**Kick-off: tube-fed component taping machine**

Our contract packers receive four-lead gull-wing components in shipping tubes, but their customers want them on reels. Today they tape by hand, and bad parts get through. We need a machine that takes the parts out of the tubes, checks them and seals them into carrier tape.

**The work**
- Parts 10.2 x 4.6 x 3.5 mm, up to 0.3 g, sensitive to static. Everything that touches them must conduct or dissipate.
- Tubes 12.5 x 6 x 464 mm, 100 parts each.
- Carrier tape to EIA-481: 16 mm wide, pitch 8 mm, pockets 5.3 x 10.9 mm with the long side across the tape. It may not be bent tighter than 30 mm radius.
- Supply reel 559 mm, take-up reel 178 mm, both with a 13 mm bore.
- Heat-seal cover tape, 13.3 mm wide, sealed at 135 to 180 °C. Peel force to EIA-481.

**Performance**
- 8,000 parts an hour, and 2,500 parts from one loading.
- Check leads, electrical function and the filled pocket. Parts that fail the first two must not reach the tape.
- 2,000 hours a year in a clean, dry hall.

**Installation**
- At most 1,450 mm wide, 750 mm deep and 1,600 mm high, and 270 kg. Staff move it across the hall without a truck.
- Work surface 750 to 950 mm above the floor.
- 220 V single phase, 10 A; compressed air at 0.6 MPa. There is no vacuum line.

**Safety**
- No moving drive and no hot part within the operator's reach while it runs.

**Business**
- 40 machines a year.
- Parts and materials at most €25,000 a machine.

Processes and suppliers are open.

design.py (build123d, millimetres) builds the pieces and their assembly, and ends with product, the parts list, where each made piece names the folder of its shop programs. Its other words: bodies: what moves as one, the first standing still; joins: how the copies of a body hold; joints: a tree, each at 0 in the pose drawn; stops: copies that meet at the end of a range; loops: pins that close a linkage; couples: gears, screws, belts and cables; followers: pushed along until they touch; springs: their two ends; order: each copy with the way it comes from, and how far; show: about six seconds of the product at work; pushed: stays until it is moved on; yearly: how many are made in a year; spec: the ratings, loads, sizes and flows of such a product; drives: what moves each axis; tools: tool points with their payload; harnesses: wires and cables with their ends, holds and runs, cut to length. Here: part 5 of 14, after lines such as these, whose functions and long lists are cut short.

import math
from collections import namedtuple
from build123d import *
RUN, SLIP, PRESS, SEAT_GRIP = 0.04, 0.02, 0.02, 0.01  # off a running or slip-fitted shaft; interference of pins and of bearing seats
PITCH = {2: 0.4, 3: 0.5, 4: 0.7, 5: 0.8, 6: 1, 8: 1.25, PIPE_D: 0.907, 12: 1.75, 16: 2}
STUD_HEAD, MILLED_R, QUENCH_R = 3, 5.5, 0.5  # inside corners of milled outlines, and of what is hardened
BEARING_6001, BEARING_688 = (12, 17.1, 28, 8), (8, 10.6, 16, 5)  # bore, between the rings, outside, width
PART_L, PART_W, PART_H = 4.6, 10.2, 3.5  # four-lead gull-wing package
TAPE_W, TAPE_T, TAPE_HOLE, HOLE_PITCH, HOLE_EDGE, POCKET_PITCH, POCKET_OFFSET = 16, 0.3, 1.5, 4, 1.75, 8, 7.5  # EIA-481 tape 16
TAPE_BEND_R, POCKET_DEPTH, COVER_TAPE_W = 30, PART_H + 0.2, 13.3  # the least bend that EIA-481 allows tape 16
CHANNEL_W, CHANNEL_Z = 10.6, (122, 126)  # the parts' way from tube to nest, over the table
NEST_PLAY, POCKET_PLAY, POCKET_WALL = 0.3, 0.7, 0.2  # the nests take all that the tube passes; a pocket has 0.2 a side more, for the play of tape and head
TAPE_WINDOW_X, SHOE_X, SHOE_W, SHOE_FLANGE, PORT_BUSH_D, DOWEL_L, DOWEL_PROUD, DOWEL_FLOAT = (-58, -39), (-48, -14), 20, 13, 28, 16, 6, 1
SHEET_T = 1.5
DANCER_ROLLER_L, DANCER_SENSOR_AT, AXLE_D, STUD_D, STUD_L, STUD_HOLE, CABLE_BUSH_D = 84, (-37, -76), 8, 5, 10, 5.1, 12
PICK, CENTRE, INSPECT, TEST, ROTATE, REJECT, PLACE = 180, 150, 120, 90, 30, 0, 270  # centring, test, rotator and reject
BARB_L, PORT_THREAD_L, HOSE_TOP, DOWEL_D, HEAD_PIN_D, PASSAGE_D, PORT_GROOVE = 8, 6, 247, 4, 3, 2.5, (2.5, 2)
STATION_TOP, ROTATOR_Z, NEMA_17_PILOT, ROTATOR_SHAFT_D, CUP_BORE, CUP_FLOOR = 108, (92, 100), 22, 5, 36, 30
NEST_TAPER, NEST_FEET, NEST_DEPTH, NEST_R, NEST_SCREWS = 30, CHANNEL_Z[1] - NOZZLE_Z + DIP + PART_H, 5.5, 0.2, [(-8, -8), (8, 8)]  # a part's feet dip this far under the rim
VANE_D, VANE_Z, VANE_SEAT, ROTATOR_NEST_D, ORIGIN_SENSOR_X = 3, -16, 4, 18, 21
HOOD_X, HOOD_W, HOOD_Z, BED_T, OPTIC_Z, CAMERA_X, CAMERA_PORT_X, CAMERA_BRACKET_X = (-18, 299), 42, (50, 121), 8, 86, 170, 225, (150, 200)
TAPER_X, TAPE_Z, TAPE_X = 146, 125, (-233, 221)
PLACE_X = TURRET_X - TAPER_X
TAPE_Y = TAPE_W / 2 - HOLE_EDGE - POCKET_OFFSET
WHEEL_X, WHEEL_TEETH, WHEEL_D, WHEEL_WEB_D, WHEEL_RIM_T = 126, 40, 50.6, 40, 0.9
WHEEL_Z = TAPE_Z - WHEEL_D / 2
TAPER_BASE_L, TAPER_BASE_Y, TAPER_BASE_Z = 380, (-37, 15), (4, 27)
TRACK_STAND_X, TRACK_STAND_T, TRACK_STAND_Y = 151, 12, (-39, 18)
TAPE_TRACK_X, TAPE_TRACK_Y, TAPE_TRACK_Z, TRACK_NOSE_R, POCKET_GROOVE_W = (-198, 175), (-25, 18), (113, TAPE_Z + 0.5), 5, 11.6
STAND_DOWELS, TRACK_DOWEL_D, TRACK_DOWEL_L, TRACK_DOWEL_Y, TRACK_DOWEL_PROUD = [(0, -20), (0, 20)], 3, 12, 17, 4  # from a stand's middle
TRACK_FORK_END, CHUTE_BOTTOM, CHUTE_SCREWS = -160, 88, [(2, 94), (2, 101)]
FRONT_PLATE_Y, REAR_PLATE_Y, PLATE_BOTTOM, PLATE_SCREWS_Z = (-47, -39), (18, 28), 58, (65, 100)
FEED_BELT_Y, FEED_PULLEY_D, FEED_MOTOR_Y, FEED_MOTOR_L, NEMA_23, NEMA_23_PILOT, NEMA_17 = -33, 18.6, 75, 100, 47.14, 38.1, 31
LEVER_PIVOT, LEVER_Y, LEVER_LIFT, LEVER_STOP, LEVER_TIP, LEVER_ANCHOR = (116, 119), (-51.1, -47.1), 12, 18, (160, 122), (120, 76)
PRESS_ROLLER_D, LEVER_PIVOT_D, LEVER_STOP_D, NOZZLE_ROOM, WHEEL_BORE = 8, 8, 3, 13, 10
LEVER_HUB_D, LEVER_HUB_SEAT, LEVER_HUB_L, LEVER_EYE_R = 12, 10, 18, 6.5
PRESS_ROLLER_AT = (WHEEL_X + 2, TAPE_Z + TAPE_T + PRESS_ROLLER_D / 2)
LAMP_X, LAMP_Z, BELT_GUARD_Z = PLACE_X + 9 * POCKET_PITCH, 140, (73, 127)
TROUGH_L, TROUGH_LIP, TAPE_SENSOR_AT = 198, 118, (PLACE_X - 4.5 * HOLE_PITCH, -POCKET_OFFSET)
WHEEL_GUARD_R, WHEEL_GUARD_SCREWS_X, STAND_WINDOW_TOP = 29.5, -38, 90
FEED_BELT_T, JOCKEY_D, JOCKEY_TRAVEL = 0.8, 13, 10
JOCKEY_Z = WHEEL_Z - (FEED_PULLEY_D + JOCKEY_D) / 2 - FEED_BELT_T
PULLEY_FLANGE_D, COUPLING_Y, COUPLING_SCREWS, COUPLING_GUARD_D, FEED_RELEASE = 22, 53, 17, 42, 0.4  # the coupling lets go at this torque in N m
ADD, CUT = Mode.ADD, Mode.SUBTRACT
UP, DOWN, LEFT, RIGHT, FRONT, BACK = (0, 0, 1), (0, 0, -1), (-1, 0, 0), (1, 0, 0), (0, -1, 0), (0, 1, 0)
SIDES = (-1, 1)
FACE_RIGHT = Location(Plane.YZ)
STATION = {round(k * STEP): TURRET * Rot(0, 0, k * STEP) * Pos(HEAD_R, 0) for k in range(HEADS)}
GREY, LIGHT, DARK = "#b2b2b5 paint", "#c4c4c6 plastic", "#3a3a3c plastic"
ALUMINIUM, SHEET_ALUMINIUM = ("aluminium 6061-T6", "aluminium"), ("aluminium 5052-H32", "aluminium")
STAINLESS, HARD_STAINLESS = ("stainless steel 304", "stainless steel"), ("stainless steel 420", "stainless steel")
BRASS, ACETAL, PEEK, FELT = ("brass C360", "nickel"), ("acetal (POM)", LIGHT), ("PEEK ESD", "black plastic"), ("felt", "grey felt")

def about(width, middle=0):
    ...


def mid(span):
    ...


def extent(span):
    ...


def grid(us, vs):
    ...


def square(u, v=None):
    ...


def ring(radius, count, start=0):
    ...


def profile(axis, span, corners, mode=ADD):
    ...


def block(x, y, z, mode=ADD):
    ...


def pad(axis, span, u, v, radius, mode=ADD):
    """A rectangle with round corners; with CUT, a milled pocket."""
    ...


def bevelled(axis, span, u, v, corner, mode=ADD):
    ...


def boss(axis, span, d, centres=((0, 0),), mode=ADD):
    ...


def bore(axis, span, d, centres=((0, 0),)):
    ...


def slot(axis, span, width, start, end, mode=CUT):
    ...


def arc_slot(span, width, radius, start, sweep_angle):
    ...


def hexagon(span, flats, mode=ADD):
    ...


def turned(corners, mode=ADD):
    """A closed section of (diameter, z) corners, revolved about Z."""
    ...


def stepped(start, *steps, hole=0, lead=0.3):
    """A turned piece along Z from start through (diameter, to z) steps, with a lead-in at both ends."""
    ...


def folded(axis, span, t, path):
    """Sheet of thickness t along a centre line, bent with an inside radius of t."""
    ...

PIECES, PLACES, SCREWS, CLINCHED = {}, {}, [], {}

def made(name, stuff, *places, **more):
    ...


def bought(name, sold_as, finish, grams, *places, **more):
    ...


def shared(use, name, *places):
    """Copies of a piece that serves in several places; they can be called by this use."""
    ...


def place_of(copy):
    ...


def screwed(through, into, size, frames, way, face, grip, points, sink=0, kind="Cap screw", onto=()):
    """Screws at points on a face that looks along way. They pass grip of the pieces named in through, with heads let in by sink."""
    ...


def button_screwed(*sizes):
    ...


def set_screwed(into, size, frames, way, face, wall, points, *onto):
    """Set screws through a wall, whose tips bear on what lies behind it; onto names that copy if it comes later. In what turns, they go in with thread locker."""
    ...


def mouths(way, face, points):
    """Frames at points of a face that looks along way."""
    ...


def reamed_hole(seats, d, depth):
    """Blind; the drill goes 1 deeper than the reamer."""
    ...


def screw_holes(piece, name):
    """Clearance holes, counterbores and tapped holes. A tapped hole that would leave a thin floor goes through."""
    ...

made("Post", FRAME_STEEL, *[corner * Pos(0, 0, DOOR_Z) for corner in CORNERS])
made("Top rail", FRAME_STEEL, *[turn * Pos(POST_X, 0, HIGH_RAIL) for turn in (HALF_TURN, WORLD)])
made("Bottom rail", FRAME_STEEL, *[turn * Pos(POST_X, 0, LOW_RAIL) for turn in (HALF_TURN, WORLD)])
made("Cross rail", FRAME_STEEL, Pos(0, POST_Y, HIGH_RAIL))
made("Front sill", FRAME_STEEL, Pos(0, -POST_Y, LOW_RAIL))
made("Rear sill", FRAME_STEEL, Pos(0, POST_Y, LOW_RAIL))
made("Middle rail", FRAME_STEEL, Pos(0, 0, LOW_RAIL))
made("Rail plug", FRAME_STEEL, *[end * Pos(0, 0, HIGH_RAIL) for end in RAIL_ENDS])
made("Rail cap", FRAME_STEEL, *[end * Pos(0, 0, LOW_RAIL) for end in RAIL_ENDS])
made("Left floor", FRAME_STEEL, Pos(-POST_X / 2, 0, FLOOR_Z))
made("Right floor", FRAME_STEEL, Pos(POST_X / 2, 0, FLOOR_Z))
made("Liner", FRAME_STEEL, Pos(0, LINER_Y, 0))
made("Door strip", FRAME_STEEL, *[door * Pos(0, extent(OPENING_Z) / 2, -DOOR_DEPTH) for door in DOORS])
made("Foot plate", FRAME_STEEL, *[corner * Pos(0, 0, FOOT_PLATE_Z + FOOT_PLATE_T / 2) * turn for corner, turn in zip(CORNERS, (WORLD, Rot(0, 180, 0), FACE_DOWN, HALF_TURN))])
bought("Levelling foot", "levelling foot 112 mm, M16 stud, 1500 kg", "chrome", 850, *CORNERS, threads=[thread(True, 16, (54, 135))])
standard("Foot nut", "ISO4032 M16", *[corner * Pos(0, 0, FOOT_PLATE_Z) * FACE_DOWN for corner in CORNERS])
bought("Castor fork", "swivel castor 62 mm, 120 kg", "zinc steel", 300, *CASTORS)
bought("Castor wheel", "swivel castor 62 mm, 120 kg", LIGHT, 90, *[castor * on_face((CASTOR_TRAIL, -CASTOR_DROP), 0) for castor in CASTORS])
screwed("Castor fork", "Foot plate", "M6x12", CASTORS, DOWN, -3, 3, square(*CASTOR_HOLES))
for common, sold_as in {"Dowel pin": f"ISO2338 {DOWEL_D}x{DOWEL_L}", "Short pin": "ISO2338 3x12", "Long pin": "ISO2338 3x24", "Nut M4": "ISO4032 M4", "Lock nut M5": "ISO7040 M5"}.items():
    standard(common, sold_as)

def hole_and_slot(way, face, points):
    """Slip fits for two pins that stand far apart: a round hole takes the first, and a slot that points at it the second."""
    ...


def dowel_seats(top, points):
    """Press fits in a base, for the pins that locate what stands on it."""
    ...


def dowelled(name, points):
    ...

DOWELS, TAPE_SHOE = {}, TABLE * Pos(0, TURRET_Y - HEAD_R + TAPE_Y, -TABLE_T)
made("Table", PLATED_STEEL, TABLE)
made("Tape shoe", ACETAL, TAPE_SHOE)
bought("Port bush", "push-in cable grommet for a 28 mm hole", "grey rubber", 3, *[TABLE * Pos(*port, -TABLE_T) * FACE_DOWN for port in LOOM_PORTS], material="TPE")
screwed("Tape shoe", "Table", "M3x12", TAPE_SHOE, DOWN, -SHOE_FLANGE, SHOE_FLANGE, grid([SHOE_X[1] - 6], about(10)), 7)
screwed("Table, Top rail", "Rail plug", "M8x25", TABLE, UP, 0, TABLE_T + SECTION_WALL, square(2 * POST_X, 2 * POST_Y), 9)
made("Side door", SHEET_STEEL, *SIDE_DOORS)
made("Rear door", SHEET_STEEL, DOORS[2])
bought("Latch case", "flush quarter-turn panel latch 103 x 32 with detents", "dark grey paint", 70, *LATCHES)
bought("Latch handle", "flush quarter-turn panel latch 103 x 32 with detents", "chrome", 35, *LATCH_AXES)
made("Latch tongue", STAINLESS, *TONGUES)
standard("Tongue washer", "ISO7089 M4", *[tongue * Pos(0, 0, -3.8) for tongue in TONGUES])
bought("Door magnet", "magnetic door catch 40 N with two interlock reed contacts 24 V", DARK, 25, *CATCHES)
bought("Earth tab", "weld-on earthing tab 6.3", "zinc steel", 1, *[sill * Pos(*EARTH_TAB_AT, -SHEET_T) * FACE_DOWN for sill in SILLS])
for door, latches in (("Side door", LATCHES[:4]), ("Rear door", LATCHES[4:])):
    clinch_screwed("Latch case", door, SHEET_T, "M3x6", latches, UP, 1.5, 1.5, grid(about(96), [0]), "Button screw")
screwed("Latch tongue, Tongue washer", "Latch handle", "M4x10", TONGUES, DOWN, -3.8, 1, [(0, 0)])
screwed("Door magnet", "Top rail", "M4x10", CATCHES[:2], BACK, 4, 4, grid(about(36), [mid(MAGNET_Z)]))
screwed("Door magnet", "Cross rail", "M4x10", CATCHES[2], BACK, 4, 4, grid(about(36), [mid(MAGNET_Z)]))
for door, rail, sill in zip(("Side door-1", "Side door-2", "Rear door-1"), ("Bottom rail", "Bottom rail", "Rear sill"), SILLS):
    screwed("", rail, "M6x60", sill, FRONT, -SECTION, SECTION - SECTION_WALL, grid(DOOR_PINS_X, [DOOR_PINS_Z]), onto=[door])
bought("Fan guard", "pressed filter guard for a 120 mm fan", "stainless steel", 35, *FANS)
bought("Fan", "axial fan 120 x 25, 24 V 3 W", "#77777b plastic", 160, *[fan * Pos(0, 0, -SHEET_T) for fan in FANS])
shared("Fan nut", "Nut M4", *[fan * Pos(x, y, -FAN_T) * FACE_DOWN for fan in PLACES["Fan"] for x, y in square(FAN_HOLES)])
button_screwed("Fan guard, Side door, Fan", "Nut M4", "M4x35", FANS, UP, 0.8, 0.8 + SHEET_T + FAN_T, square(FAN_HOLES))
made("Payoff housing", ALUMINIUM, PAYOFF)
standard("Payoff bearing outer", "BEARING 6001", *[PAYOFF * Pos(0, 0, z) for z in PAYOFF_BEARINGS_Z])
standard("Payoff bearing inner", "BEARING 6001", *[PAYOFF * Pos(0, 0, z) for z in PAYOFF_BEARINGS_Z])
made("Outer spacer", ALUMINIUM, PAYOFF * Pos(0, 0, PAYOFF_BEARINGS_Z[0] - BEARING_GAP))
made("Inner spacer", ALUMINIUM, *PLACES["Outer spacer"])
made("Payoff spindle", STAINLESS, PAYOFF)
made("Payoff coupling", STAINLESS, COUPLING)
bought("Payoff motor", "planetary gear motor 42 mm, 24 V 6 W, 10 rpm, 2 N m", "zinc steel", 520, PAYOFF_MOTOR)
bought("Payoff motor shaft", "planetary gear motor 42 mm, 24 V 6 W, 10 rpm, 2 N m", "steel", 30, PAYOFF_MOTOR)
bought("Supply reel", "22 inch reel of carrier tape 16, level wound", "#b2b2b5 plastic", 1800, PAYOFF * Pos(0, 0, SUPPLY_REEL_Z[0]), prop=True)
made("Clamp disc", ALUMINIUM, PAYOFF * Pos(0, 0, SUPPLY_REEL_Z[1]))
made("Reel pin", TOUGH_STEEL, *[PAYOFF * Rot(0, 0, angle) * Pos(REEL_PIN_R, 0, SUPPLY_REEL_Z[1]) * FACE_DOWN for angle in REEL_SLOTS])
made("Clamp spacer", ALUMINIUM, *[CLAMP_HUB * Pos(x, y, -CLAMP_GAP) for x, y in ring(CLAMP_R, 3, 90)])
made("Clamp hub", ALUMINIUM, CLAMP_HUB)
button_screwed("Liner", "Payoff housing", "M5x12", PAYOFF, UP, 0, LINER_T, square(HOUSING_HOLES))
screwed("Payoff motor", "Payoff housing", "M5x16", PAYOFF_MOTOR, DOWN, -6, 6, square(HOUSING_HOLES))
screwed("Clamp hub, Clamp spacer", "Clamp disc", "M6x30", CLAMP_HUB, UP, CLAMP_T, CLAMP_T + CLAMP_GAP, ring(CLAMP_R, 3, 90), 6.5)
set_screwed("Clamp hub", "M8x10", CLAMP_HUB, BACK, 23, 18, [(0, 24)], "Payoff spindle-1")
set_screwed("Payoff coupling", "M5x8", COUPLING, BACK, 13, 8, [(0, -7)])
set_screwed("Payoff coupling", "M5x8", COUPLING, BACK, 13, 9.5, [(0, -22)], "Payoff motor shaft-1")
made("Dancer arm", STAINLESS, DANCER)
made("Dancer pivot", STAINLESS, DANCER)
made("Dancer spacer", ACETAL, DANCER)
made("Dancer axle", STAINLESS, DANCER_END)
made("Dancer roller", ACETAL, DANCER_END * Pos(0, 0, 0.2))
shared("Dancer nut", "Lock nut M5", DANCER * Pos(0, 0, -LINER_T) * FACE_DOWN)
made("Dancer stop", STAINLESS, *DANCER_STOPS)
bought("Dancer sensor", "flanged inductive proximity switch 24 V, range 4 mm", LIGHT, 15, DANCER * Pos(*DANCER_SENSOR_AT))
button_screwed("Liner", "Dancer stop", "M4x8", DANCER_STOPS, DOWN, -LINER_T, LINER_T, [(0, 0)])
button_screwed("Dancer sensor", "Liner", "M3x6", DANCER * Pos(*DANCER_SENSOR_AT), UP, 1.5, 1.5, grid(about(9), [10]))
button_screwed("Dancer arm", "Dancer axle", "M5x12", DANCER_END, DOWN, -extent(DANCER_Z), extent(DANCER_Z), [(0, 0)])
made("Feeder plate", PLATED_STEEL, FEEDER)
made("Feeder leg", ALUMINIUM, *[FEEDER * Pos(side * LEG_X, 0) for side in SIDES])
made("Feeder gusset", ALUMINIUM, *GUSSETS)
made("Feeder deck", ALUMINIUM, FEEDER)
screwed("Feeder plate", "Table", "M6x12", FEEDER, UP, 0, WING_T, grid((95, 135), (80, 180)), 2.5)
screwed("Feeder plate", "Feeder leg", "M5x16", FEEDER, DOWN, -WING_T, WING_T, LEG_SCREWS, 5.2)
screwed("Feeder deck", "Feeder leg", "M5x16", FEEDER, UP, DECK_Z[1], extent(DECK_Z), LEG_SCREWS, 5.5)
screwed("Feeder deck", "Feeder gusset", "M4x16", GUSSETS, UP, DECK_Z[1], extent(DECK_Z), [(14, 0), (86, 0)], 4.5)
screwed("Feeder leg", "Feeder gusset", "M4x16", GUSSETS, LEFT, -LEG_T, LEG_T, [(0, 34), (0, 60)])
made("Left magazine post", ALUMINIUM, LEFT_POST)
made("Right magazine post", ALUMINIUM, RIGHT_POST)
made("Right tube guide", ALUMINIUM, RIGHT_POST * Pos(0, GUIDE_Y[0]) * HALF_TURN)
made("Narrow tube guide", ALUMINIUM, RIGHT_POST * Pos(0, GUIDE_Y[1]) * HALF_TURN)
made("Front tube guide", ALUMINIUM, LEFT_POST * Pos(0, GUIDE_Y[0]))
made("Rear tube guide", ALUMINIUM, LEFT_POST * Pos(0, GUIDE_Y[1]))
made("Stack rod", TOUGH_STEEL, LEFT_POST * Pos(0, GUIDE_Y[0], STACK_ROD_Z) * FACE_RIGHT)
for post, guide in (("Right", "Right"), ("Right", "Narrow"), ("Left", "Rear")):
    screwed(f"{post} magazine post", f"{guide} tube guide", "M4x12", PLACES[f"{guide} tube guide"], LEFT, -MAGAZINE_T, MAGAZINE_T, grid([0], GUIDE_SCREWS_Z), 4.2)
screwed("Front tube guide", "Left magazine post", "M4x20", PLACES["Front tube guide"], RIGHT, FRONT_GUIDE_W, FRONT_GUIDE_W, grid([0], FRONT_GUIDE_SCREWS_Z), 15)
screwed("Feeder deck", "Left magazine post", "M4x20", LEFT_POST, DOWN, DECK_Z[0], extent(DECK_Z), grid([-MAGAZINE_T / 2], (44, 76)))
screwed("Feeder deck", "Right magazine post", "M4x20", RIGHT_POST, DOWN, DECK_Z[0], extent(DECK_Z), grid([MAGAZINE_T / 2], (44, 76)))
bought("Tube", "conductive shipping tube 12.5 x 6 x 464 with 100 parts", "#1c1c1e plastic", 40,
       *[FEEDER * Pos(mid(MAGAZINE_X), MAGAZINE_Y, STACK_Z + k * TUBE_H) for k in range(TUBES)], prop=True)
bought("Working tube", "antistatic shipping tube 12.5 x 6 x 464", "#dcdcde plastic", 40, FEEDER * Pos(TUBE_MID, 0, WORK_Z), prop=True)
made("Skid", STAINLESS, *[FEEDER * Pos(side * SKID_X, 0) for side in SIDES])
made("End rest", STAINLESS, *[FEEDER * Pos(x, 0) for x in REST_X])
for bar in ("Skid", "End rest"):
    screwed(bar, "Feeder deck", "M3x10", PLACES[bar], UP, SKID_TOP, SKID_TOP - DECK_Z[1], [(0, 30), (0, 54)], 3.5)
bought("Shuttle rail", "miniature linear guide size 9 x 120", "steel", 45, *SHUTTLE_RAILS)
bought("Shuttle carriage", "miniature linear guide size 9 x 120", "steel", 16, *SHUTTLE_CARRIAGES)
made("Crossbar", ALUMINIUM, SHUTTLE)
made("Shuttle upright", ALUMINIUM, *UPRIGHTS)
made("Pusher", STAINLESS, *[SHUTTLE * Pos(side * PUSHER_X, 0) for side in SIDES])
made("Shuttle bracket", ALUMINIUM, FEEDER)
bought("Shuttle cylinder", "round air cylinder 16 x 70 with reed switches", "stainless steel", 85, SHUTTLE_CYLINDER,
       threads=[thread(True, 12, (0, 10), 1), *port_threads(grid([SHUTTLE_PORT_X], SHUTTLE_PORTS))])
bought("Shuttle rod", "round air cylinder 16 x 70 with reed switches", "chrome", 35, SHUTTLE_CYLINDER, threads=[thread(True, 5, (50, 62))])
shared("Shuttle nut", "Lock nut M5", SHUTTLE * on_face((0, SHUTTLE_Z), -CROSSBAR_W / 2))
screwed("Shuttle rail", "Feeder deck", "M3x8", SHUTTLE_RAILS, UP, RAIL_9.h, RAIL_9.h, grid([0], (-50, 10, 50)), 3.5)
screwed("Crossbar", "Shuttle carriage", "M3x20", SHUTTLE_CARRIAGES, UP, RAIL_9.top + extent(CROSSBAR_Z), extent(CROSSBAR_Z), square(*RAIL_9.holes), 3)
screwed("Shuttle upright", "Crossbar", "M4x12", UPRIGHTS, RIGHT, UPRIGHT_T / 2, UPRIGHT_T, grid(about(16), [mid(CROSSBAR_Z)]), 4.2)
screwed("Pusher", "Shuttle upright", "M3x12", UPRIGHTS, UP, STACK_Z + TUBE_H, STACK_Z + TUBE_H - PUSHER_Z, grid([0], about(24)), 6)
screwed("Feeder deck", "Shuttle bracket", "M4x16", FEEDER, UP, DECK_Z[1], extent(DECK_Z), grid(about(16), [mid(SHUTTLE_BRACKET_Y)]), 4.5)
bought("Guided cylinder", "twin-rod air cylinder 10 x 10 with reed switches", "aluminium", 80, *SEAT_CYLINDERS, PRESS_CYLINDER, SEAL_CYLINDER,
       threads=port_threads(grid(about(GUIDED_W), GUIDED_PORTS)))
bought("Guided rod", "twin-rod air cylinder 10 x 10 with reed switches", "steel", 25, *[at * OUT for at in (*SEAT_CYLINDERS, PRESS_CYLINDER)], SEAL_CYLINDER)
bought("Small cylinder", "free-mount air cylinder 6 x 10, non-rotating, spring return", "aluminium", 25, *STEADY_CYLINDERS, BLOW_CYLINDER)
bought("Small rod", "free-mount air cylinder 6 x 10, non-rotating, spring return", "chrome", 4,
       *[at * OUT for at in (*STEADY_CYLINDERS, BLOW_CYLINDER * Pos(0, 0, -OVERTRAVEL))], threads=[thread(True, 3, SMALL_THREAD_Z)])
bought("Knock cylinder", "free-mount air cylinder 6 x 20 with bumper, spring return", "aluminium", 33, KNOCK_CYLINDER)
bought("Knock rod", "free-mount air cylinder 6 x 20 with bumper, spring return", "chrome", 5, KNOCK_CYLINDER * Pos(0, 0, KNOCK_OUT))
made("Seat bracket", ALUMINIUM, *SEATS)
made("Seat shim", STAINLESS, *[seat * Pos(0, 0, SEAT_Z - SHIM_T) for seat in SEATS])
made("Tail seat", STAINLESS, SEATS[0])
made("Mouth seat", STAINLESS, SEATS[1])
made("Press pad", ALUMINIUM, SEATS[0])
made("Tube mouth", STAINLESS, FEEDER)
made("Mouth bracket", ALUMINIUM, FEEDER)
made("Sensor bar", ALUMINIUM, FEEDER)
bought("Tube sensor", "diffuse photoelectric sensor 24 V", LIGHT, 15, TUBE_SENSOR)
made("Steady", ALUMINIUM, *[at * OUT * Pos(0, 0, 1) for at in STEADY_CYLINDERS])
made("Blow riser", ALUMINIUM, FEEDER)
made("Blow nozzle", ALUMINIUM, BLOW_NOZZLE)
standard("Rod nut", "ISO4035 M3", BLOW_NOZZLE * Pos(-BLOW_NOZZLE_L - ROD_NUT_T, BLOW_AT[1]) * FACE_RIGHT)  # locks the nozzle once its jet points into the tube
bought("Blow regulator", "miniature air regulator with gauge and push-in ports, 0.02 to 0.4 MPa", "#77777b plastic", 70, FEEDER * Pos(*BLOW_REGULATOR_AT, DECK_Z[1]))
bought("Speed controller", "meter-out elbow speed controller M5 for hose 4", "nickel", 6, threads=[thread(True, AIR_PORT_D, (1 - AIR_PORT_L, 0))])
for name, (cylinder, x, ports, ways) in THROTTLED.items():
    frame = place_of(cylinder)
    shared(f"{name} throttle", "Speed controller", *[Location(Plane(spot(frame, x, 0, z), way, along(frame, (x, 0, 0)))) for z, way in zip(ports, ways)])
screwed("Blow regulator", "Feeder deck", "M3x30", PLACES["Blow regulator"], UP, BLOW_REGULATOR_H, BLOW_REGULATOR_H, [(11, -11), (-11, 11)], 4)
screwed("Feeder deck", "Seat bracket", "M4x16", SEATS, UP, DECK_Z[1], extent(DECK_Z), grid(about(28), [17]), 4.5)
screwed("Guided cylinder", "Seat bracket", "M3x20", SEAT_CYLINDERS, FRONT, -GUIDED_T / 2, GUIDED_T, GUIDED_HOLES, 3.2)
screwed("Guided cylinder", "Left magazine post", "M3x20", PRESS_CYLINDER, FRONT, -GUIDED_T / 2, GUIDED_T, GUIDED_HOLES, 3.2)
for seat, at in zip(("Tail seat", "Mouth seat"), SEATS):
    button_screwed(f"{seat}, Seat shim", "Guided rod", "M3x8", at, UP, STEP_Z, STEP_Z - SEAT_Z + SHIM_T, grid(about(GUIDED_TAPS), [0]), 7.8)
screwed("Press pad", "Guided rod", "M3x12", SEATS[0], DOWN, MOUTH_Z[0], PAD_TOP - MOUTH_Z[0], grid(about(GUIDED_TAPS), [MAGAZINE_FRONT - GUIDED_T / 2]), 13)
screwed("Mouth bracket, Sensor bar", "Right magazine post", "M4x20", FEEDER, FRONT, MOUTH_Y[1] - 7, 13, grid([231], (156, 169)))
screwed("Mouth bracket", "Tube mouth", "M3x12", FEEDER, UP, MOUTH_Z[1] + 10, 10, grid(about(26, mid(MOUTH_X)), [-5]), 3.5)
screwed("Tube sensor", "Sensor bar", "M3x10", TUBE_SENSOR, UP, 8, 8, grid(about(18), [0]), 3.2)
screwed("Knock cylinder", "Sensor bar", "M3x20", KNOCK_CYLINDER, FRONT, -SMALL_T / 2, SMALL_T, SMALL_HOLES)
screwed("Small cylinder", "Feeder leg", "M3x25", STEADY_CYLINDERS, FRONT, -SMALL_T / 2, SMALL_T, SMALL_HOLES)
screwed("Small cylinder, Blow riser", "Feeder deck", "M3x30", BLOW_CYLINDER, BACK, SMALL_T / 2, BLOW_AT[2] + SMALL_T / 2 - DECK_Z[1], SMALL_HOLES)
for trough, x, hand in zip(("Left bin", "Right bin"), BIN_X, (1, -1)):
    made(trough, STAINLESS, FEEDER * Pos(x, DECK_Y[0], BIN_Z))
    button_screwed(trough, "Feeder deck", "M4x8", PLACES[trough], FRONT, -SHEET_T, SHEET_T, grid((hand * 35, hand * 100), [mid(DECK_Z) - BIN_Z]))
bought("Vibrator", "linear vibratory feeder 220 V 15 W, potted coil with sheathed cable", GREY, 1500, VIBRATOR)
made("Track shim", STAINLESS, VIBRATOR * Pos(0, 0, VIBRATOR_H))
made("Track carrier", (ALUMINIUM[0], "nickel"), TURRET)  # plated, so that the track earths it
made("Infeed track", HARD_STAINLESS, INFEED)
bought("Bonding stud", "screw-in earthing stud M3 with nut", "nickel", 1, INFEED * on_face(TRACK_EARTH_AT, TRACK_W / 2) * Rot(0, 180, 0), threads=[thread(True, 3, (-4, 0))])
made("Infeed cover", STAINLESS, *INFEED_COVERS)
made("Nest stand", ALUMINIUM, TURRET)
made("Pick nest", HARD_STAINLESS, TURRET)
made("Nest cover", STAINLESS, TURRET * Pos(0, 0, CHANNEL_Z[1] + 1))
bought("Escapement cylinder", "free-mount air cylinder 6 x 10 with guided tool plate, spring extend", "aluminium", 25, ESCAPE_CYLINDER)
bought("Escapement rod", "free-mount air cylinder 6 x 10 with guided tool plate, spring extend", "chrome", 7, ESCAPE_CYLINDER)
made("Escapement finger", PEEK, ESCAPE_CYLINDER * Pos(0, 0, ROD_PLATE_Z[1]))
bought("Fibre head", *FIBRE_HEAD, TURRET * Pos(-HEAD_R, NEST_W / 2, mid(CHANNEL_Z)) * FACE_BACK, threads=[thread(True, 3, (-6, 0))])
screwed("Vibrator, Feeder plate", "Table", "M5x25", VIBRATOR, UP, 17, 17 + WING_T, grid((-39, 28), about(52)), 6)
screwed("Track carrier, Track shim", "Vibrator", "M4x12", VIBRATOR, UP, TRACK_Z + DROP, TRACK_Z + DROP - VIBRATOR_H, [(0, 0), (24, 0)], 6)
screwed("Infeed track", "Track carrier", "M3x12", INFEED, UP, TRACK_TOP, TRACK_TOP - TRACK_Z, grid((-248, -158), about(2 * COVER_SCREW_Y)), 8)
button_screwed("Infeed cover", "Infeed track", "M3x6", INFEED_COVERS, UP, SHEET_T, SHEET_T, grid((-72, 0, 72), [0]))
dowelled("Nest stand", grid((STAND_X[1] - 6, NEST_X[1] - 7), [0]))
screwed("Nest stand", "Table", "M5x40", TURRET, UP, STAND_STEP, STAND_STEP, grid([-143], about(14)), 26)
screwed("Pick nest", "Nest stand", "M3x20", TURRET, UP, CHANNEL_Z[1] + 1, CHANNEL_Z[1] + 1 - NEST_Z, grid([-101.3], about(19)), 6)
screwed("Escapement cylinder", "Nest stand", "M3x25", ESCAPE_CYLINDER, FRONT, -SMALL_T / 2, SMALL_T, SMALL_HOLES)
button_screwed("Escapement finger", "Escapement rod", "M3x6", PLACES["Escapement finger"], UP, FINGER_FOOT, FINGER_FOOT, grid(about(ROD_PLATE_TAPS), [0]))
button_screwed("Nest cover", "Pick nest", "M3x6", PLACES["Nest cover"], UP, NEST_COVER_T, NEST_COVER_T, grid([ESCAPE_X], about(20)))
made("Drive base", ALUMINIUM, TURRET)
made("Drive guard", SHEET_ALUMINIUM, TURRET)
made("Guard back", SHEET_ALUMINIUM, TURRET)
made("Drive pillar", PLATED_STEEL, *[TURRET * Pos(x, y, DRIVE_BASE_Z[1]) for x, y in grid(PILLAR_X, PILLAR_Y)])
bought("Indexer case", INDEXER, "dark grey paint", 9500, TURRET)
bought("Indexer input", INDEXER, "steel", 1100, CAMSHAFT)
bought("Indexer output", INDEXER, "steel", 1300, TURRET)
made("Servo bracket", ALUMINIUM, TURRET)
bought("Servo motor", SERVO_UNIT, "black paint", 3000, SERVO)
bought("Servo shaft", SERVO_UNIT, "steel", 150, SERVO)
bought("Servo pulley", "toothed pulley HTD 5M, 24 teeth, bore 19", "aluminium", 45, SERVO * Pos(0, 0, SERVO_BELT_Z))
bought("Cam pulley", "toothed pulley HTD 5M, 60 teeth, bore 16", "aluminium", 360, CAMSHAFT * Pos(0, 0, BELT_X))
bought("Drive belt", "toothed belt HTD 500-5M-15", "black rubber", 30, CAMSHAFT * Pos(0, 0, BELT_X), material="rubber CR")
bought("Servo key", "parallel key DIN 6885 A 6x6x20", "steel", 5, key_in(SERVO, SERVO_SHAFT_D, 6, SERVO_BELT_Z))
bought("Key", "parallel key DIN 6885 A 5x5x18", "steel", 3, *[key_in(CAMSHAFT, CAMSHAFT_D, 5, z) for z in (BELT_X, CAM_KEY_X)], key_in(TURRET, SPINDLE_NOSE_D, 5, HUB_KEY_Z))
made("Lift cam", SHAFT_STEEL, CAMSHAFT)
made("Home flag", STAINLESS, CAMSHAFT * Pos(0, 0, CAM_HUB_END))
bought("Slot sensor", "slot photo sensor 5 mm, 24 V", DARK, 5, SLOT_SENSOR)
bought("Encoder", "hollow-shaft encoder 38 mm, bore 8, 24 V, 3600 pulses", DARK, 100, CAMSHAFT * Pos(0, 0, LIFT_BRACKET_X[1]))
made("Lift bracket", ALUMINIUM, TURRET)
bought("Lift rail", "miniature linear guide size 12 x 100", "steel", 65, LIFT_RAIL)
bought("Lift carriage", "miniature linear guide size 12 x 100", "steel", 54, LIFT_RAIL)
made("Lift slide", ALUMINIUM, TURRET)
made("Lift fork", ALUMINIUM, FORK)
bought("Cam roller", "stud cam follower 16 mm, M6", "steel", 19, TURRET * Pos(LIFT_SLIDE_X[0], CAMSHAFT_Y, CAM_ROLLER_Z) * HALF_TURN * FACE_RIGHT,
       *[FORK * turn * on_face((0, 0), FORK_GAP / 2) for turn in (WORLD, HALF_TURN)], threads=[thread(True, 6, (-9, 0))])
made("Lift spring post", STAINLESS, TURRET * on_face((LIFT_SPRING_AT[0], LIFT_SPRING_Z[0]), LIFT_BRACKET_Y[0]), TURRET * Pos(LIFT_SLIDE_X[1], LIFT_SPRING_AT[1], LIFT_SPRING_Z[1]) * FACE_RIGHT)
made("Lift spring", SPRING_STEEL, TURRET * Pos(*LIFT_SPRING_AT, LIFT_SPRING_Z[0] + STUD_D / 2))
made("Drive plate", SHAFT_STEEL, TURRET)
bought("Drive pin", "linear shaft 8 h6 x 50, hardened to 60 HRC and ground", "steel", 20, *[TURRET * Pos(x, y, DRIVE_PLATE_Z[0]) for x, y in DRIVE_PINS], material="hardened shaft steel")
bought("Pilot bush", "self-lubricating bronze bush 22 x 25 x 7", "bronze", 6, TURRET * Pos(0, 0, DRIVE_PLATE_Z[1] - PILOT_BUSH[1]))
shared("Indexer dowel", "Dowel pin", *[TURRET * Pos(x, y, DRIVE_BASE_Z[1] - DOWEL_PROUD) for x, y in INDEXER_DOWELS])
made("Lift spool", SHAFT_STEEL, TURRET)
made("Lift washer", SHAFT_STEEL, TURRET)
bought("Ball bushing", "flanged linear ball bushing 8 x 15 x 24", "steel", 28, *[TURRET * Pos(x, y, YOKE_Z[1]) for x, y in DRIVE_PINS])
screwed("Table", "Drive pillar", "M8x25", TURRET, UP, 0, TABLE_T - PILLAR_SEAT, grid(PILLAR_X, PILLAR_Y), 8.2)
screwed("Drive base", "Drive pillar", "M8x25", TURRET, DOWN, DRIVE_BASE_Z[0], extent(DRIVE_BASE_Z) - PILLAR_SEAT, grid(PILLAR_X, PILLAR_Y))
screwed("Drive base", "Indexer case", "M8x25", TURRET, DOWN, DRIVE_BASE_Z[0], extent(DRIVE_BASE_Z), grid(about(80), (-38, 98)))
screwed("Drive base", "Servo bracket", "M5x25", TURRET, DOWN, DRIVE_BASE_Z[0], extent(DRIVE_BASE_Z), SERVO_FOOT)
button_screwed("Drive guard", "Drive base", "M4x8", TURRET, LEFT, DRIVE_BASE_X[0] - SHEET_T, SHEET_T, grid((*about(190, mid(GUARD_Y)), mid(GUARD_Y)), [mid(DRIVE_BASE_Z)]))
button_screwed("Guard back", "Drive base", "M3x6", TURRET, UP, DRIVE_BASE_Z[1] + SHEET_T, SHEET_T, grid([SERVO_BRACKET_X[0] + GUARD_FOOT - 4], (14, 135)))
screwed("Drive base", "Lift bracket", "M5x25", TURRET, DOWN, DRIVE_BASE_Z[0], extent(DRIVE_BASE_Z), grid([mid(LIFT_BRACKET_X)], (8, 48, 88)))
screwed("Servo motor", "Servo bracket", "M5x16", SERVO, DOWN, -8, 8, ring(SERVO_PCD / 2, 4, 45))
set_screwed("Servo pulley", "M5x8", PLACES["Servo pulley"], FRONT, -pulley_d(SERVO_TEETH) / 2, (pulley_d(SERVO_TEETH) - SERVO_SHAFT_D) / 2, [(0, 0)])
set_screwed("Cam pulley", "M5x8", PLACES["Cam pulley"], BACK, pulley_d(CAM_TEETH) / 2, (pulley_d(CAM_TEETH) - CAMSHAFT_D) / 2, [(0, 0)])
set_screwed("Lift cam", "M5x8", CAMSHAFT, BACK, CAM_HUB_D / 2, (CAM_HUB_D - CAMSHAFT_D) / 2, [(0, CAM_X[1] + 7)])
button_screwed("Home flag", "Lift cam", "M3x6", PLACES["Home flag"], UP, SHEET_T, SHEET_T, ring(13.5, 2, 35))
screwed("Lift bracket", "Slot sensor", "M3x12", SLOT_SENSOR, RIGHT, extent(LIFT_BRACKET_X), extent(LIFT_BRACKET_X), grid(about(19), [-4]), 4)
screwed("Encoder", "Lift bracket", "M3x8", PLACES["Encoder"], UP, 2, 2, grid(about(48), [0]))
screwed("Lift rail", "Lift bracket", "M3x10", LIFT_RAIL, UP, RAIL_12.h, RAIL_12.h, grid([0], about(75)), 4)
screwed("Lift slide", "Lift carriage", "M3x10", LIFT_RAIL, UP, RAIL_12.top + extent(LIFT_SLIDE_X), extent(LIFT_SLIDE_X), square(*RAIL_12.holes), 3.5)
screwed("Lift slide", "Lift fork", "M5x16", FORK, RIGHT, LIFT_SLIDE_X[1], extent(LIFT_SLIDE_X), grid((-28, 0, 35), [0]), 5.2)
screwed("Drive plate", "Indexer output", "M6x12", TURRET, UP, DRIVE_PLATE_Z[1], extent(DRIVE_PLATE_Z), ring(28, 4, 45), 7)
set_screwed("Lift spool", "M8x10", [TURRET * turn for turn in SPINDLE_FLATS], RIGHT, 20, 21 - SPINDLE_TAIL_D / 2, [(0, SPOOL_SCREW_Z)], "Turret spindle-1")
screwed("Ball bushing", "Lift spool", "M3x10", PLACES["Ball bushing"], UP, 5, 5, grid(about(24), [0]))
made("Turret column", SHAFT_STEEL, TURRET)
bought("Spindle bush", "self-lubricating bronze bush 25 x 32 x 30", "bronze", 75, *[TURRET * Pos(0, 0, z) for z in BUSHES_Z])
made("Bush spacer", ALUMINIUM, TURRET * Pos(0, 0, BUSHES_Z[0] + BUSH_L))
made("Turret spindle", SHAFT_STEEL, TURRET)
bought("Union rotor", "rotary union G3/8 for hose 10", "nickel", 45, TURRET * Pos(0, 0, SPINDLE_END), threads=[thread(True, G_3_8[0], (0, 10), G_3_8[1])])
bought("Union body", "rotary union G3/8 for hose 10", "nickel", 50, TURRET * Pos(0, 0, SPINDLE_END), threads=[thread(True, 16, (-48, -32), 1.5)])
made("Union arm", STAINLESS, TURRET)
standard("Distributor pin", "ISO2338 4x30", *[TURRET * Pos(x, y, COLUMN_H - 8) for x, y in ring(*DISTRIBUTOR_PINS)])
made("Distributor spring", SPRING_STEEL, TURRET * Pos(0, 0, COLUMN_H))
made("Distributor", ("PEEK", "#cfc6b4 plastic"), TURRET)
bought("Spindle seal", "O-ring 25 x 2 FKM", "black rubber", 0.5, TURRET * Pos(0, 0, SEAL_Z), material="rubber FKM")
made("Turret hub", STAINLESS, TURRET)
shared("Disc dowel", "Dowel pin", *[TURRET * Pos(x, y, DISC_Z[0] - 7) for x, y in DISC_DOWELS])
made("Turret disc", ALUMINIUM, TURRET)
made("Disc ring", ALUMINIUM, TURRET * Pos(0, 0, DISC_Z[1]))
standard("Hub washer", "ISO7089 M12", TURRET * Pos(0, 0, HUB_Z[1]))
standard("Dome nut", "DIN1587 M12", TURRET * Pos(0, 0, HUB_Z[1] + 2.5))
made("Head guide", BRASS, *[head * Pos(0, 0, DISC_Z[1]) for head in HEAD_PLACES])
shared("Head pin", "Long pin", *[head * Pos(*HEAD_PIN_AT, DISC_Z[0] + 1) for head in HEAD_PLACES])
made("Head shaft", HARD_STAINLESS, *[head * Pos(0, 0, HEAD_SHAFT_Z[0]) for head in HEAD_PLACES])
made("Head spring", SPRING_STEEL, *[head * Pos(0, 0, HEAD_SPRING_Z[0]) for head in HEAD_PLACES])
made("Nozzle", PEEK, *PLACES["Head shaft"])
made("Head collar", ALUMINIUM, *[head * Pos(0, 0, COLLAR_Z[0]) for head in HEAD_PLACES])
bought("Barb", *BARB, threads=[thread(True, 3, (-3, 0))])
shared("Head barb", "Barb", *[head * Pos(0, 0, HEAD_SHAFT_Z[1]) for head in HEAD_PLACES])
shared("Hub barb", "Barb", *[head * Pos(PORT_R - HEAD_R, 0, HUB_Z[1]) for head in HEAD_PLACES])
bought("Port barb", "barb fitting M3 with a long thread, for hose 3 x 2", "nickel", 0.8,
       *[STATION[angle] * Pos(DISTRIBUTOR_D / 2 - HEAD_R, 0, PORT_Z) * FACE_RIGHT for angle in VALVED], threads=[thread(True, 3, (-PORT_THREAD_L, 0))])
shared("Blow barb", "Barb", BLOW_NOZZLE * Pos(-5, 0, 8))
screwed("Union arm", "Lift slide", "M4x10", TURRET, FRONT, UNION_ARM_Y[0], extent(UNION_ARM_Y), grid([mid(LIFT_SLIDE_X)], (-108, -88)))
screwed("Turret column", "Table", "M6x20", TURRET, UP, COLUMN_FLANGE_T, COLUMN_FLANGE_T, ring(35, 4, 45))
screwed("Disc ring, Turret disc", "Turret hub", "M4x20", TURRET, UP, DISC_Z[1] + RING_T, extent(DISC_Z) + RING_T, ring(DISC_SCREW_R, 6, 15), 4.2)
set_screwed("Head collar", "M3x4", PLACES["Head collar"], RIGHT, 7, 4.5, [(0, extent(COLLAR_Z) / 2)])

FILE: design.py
BED_Z, LEADS, NEST_TOP, ROTATOR = HOOD_Z[0] + BED_T, square(2.54, 8), Pos(0, 0, CHANNEL_Z[1]), STATION[ROTATE] * Pos(0, 0, ROTATOR_Z[0])
made("Station post", ALUMINIUM, STATION[CENTRE], STATION[TEST])
made("Centring nest", HARD_STAINLESS, STATION[CENTRE] * NEST_TOP)
made("Test socket", PEEK, STATION[TEST] * NEST_TOP)
bought("Test pin", "gold-plated spring test pin 1 x 11", "brass", 0.06, *[STATION[TEST] * Pos(x, y, CHANNEL_Z[0] - 10.6) for x, y in LEADS])
made("Rotator stand", ALUMINIUM, STATION[ROTATE])
bought("Rotator motor", "stepper motor NEMA 17 x 40, 24 V 1.5 A, 0.4 N m", "zinc steel", 260, ROTATOR)
bought("Rotator shaft", "stepper motor NEMA 17 x 40, 24 V 1.5 A, 0.4 N m", "steel", 12, ROTATOR)
made("Rotator nest", HARD_STAINLESS, STATION[ROTATE] * NEST_TOP)
shared("Origin vane", "Short pin", STATION[ROTATE] * NEST_TOP * Pos(ROTATOR_NEST_D / 2 - VANE_SEAT, 0, VANE_Z) * FACE_RIGHT)  # homes the rotator, and proves each return
shared("Origin sensor", "Slot sensor", STATION[ROTATE] * Location(Plane((ORIGIN_SENSOR_X, 0, ROTATOR_Z[1]), DOWN, LEFT)))
made("Reject cup", ALUMINIUM, STATION[REJECT] * Pos(0, 0, -2))
made("Camera bracket", ALUMINIUM, STATION[INSPECT])
made("Camera bed", ALUMINIUM, STATION[INSPECT])
made("Camera hood", SHEET_ALUMINIUM, STATION[INSPECT])
made("Hood side", SHEET_ALUMINIUM, STATION[INSPECT])
made("Mirror block", ALUMINIUM, STATION[INSPECT])
bought("Mirror", "first-surface mirror 28 x 20 x 1.5", "chrome", 2, STATION[INSPECT] * Pos(-1, 0, OPTIC_Z - 1) * Rot(0, 45, 0), material="glass")
bought("Lead light", "LED ring light 32 mm, 24 V 2 W", DARK, 15, STATION[INSPECT] * Pos(0, 0, OPTIC_Z + 18))
made("Camera riser", ALUMINIUM, STATION[INSPECT])
bought("Lead camera", "industrial camera 29 mm with telecentric lens, USB 5 V 3 W", "black paint", 190, STATION[INSPECT] * Pos(CAMERA_X, 0, OPTIC_Z) * FACE_RIGHT)
dowelled("Station post", [(-6, -6), (6, 6)])
screwed("Station post", "Table", "M5x20", PLACES["Station post"], UP, 10, 10, grid([24], about(13)))
for nest in ("Centring nest", "Test socket"):
    screwed(nest, "Station post", "M3x20", PLACES[nest], UP, 0, CHANNEL_Z[1] - STATION_TOP, NEST_SCREWS, 4)
dowelled("Rotator stand", grid([28], about(30)))
screwed("Rotator stand", "Table", "M5x20", STATION[ROTATE], UP, 10, 10, grid([45], about(26)))
screwed("Rotator stand", "Rotator motor", "M3x8", ROTATOR, UP, extent(ROTATOR_Z), extent(ROTATOR_Z), square(NEMA_17), 3.5)
set_screwed("Rotator nest", "M3x4", PLACES["Rotator nest"], BACK, 9, 7, [(0, -16)])
screwed("Slot sensor", "Rotator stand", "M3x20", place_of("Slot sensor-2"), LEFT, -17, 17, grid(about(9), [-4]), 3)
screwed("Camera bracket", "Table", "M5x20", STATION[INSPECT], UP, 10, 10, grid(about(30, mid(CAMERA_BRACKET_X)), [0]))
screwed("Camera bracket, Hood side", "Camera bed", "M4x16", STATION[INSPECT], FRONT, -HOOD_W / 2 - 10, 10 + SHEET_T, grid(about(36, mid(CAMERA_BRACKET_X)), [BED_Z - BED_T / 2]), 4.5)
button_screwed("Camera hood", "Camera bed", "M3x6", STATION[INSPECT], BACK, HOOD_W / 2, SHEET_T, grid((50, 250), [BED_Z - BED_T / 2]))
screwed("Camera bed", "Mirror block", "M3x12", STATION[INSPECT], DOWN, HOOD_Z[0], BED_T, grid([-6], about(20)))
screwed("Camera bed, Camera riser", "Lead camera", "M3x25", STATION[INSPECT], DOWN, HOOD_Z[0], OPTIC_Z - 14.5 - HOOD_Z[0], grid(about(20, CAMERA_X), [0]))
screwed("Lead light", "Mirror block", "M3x12", PLACES["Lead light"], UP, 8, 8, [(-10, -14), (10, 14)])


# Tape track

def make_taper_base():
    with BuildPart() as base:
        bevelled("Z", TAPER_BASE_Z, about(TAPER_BASE_L), TAPER_BASE_Y, 4)
        for x in (-TAPER_BASE_L / 2 + 22, 0, TAPER_BASE_L / 2 - 22):
            block(about(36, x), TAPER_BASE_Y, (0, TAPER_BASE_Z[0]))
        hole_and_slot(DOWN, 0, DOWELS["Taper base"])
        dowel_seats(TAPER_BASE_Z[1], STAND_PINS)
        screw_holes(base, "Taper base")
    return base.part


def make_track_stand():
    """A fork with a stepped foot; the pin wheel runs in its gap."""
    half, foot, top, width = TRACK_STAND_T / 2, TAPER_BASE_Z[1], TAPE_TRACK_Z[0], extent(TRACK_STAND_Y)
    with BuildPart() as stand:
        block(about(TRACK_STAND_T), about(width), (foot, top))
        profile("Y", about(width - 7), [(half, foot), (35, foot), (35, foot + 4), (17, foot + 4), (17, foot + 10), (half, foot + 10)])
        pad("X", about(TRACK_STAND_T), about(26), (foot + 16, STAND_WINDOW_TOP), 3.5, CUT)
        block(about(TRACK_STAND_T), about(13), (STAND_WINDOW_TOP, top), CUT)
        reamed_hole(mouths(DOWN, foot, STAND_DOWELS), DOWEL_D, DOWEL_PROUD + 1)
        reamed_hole(mouths(UP, top, grid([0], about(2 * TRACK_DOWEL_Y))), TRACK_DOWEL_D - PRESS, TRACK_DOWEL_L - TRACK_DOWEL_PROUD)
        screw_holes(stand, "Track stand")
        bore("Z", (foot + 5.8, foot + 10), 9, STAND_SCREWS)  # wide enough for a long counterbore
    return stand.part


def make_tape_track():
    """Guide 16.4 for EIA-481 tape 16, with a groove for the pockets; the tape comes up between the prongs of its forked end."""
    (left, right), (bottom, top) = TAPE_TRACK_X, TAPE_TRACK_Z
    with BuildPart() as track:
        profile("Y", TAPE_TRACK_Y, [(left, bottom), (right, bottom), (right, top, 5), (left, top, TRACK_NOSE_R)])
        block(TAPE_TRACK_X, about(TAPE_W + 0.4, TAPE_Y), (TAPE_Z, top), CUT)
        block(TAPE_TRACK_X, about(POCKET_GROOVE_W), (TAPE_Z - 4.5, top), CUT)
        pad("Z", TAPE_TRACK_Z, (left - 5, TRACK_FORK_END), about(TAPE_W + 0.4, TAPE_Y), 3.2, CUT)  # takes the chute
        for side in SIDES:
            slot("Z", TAPE_TRACK_Z, 3, (side * WHEEL_X - 24, -POCKET_OFFSET + 0.3), (side * WHEEL_X + 24, -POCKET_OFFSET + 0.3))
        bore("Z", (TAPE_Z - 5, top), NOZZLE_ROOM, IDLE_NOZZLES)
        bore("Z", TAPE_TRACK_Z, 3 - PITCH[3], [TAPE_SENSOR_AT])  # the sensor counts sprocket holes and sees the tape's end
        bore("Z", (bottom, bottom + 7), 3, [TAPE_SENSOR_AT])
        reamed_hole(mouths(DOWN, bottom, TRACK_PINS), TRACK_DOWEL_D, TRACK_DOWEL_PROUD + 0.5)
        screw_holes(track, "Tape track")
    return track.part


def make_tape_chute():
    """The pockets slide round it from the table's window into the track."""
    face, stand, top, neck = SHOE_X[0] - TAPER_X, -TRACK_STAND_X - TRACK_STAND_T / 2, TAPE_Z - POCKET_DEPTH, TRACK_FORK_END - 3
    with BuildPart() as chute:
        profile("Y", about(TAPE_W, TAPE_Y), [(face, CHUTE_BOTTOM, 2), (stand, CHUTE_BOTTOM), (stand, TAPE_TRACK_Z[0] - 1), (neck, TAPE_TRACK_Z[0] - 1, 3.5), (neck, top), (face, top, TAPE_BEND_R)])
        screw_holes(chute, "Tape chute")
    return chute.part


def make_track_cover():
    """Keeps the parts in their pockets between the place station and the cover tape."""
    sheet = (0, 1)
    with BuildPart() as cover:
        pad("Z", sheet, (-105, 28), TAPE_TRACK_Y, 2)
        pad("Z", sheet, about(7, PLACE_X), about(12), 1, CUT)
        pad("Z", sheet, about(7, LAMP_X), about(12), 1, CUT)
        bore("Z", sheet, NOZZLE_ROOM, IDLE_NOZZLES[1:])
        bore("Z", sheet, 3, [TAPE_SENSOR_AT])
        screw_holes(cover, "Track cover")
    return cover.part


def make_carrier_tape():
    def row(pitch, through):
        return [x for x in range(TAPE_X[0] + 2, TAPE_X[1] - 2) if (x - through) % pitch == 0]
    length, width, depth = PART_L + POCKET_PLAY, PART_W + POCKET_PLAY, POCKET_DEPTH
    with BuildPart() as tape:
        block(TAPE_X, about(TAPE_W, TAPE_Y), (0, TAPE_T))
        bore("Z", (0, TAPE_T), TAPE_HOLE, grid(row(HOLE_PITCH, PLACE_X + HOLE_PITCH // 2), [-POCKET_OFFSET]))
        with Locations(*[(x, 0, TAPE_T) for x in row(POCKET_PITCH, PLACE_X)]):
            Box(length + 2 * POCKET_WALL, width + 2 * POCKET_WALL, depth + TAPE_T, align=(Align.CENTER, Align.CENTER, Align.MAX))
            Box(length, width, depth, align=(Align.CENTER, Align.CENTER, Align.MAX), mode=CUT)
    return tape.part


def from_wheel(point, hand):
    """A place given for the right end of the track, seen from the pin wheel of either end."""
    return (hand * (point[0] - WHEEL_X), point[1])


def front_plate(name, hand):
    inside = FRONT_PLATE_Y[1]
    with BuildPart() as plate:
        pad("Y", FRONT_PLATE_Y, (-26 * hand, 31 * hand), (PLATE_BOTTOM, TAPE_Z - 1), 2)
        bore("Y", (inside - BEARING_688[3], inside), BEARING_688[2] - SEAT_GRIP, [(0, WHEEL_Z)])
        bore("Y", FRONT_PLATE_Y, 13, [(0, WHEEL_Z)])
        bore("Y", FRONT_PLATE_Y, STUD_D, [from_wheel(LEVER_PIVOT, hand)])
        bore("Y", FRONT_PLATE_Y, 3, [from_wheel(LEVER_ANCHOR, hand)])
        bore("Y", FRONT_PLATE_Y, LEVER_STOP_D - PRESS, [from_wheel(LEVER_STOP_AT, hand)])
        screw_holes(plate, name)
    return plate.part


def make_left_front_plate():
    return front_plate("Left front plate", -1)


def make_right_front_plate():
    return front_plate("Right front plate", 1)


def rear_plate(name, top):
    inside = REAR_PLATE_Y[0]
    with BuildPart() as plate:
        pad("Y", REAR_PLATE_Y, about(62), (PLATE_BOTTOM, top), 2)
        bore("Y", (inside, inside + BEARING_688[3]), BEARING_688[2] - SEAT_GRIP, [(0, WHEEL_Z)])
        bore("Y", REAR_PLATE_Y, 13, [(0, WHEEL_Z)])
        screw_holes(plate, name)
    return plate.part


def make_left_rear_plate():
    return rear_plate("Left rear plate", 119)


def make_right_rear_plate():
    return rear_plate("Right rear plate", 129)


def wheel_shaft(end):
    """Z runs toward the operator; the wheel's set screw has a flat. The pulley's seat is round, so that the two wheels are phased on a length of tape."""
    with BuildPart() as shaft:
        stepped(-end, (8, -TRACK_STAND_Y[1]), (WHEEL_BORE - SLIP, -TRACK_STAND_Y[0]), (8, -FRONT_PLATE_Y[0] - 1), lead=0.5)
        block(about(10), (-5, -4.5), about(12), CUT)
        if end > 40:
            block(about(8), (3.5, 4), (-end, -40), CUT)
    return shaft.part


def make_idle_shaft():
    return wheel_shaft(REAR_PLATE_Y[1] - 1)


def make_feed_shaft():
    return wheel_shaft(52)


def make_pin_wheel():
    root, tip, back = WHEEL_D / 2, WHEEL_D / 2 + 1.1, -WHEEL_RIM_T / 2
    with BuildPart() as wheel:
        with BuildSketch():
            Circle(root)
            with PolarLocations(0, WHEEL_TEETH, 90 + TOOTH_PHASE):
                Polygon((root - 0.2, -0.55), (root + 0.2, -0.55), (tip, -0.15), (tip, 0.15), (root + 0.2, 0.55), (root - 0.2, 0.55), align=None)
        extrude(amount=WHEEL_RIM_T / 2, both=True)
        turned([(0, -12), (19.4, -12), (20, -11.7), (20, back - 1, 1), (WHEEL_WEB_D - 8, back - 1), (WHEEL_WEB_D, back), (0, back)])
        bore("Z", (-12, 1), WHEEL_BORE)
        screw_holes(wheel, "Pin wheel")
    return wheel.part


def make_feed_pulley():
    with BuildPart() as pulley:
        boss("Z", about(7), FEED_PULLEY_D)
        bore("Z", about(7), 1.1, ring(FEED_PULLEY_D / 2 - 0.2, 30))
        stepped(-13, (20, -4.5), (PULLEY_FLANGE_D, -3.5), lead=0.2)
        boss("Z", (3.5, 4.5), PULLEY_FLANGE_D)
        bore("Z", (-13, 4.5), WHEEL_BORE)
        screw_holes(pulley, "Feed pulley")
    return pulley.part


def make_jockey_roller():
    """Pushed up its slot, it takes 0.8 of slack out of the feed belt; it turns on its stud."""
    with BuildPart() as roller:
        stepped(-9, (STUD_D, 0), (10, 1.5), (JOCKEY_D, 11))
        hexagon((8, 11), 3, CUT)
    return roller.part


def make_belt_guard():
    face, (bottom, top) = FRONT_PLATE_Y[0] - SHEET_T / 2, BELT_GUARD_Z
    with BuildPart() as guard:
        folded("X", about(218), SHEET_T, [(face, bottom), (face, top), (TAPE_TRACK_Y[0] - 0.5, top)])
        screw_holes(guard, "Belt guard")
    return guard.part


def make_belt_trough():
    """Runs from stand to stand and shuts the belt in from behind and below; at both ends a lip covers the pulley."""
    web, floor, reach = TAPE_TRACK_Y[0] - SHEET_T / 2, BELT_GUARD_Z[0] + SHEET_T / 2, TRACK_STAND_X - TRACK_STAND_T / 2 - 0.5
    guard, plate = [y + 0.5 for y in FRONT_PLATE_Y]
    with BuildPart() as trough:
        folded("X", (-reach, reach), SHEET_T, [(plate, floor), (web, floor), (web, TROUGH_LIP - 2 * SHEET_T)])
        folded("X", about(TROUGH_L), SHEET_T, [(guard, floor), (web, floor), (web, TROUGH_LIP + 5)])
        for side in SIDES:
            folded("X", (side * (TROUGH_L / 2 + 2), side * reach), SHEET_T, [(web, WHEEL_Z), (web, TROUGH_LIP), (plate, TROUGH_LIP)])
        bore("Y", about(SHEET_T, web), PULLEY_FLANGE_D + 1, grid(about(2 * WHEEL_X), [WHEEL_Z]))
        slot("Y", about(SHEET_T, web), STUD_HOLE, (0, JOCKEY_Z), (0, JOCKEY_Z + JOCKEY_TRAVEL))
        screw_holes(trough, "Belt trough")
    return trough.part


def make_wheel_guard():
    """Hangs from the track between trough and rear plate, and shuts in the pin wheel and the pulley's hub."""
    floor, top, stand = WHEEL_Z - WHEEL_GUARD_R, TAPE_TRACK_Z[0] - SHEET_T / 2, TRACK_STAND_X - TRACK_STAND_T / 2 - WHEEL_X - SHEET_T
    with BuildPart() as guard:
        folded("Y", about(extent(TAPE_TRACK_Y) - 1), SHEET_T, [(WHEEL_GUARD_SCREWS_X - 5, top), (-WHEEL_GUARD_R, top), (-WHEEL_GUARD_R, floor), (stand, floor), (stand, STAND_WINDOW_TOP)])
        block(about(2 * SHEET_T, stand), about(11), (floor + 7.5, WHEEL_Z), CUT)  # the wheel's way out
        block(about(10, WHEEL_GUARD_SCREWS_X), about(16), about(SHEET_T, top), CUT)  # clears the tape sensor
        screw_holes(guard, "Wheel guard")
    return guard.part


def make_press_lever():
    """Origin on its pivot; the stop pin stands in the curved slot."""
    roller, tip = [(x - LEVER_PIVOT[0], z - LEVER_PIVOT[1]) for x, z in (PRESS_ROLLER_AT, LEVER_TIP)]
    sheet = about(extent(LEVER_Y))
    with BuildPart() as lever:
        profile("Z", sheet, [(-LEVER_EYE_R, -LEVER_EYE_R, 6), (LEVER_STOP + 3, -9, 3), (LEVER_STOP + 9, -1, MILLED_R), (tip[0] + 4, tip[1] - 4, 3), (tip[0] + 4, tip[1] + 4, 3),
                (roller[0] + 7, 7, MILLED_R), (roller[0] + 3, roller[1] + 3.5, 2), (roller[0] - 4, roller[1] + 3.5, 2), (-LEVER_EYE_R, LEVER_EYE_R, 6)])
        bore("Z", sheet, LEVER_HUB_SEAT)
        bore("Z", sheet, 3, [tip])
        arc_slot(sheet, LEVER_STOP_D + RUN, LEVER_STOP, -LEVER_LIFT, LEVER_LIFT)
        screw_holes(lever, "Press lever")
    return lever.part
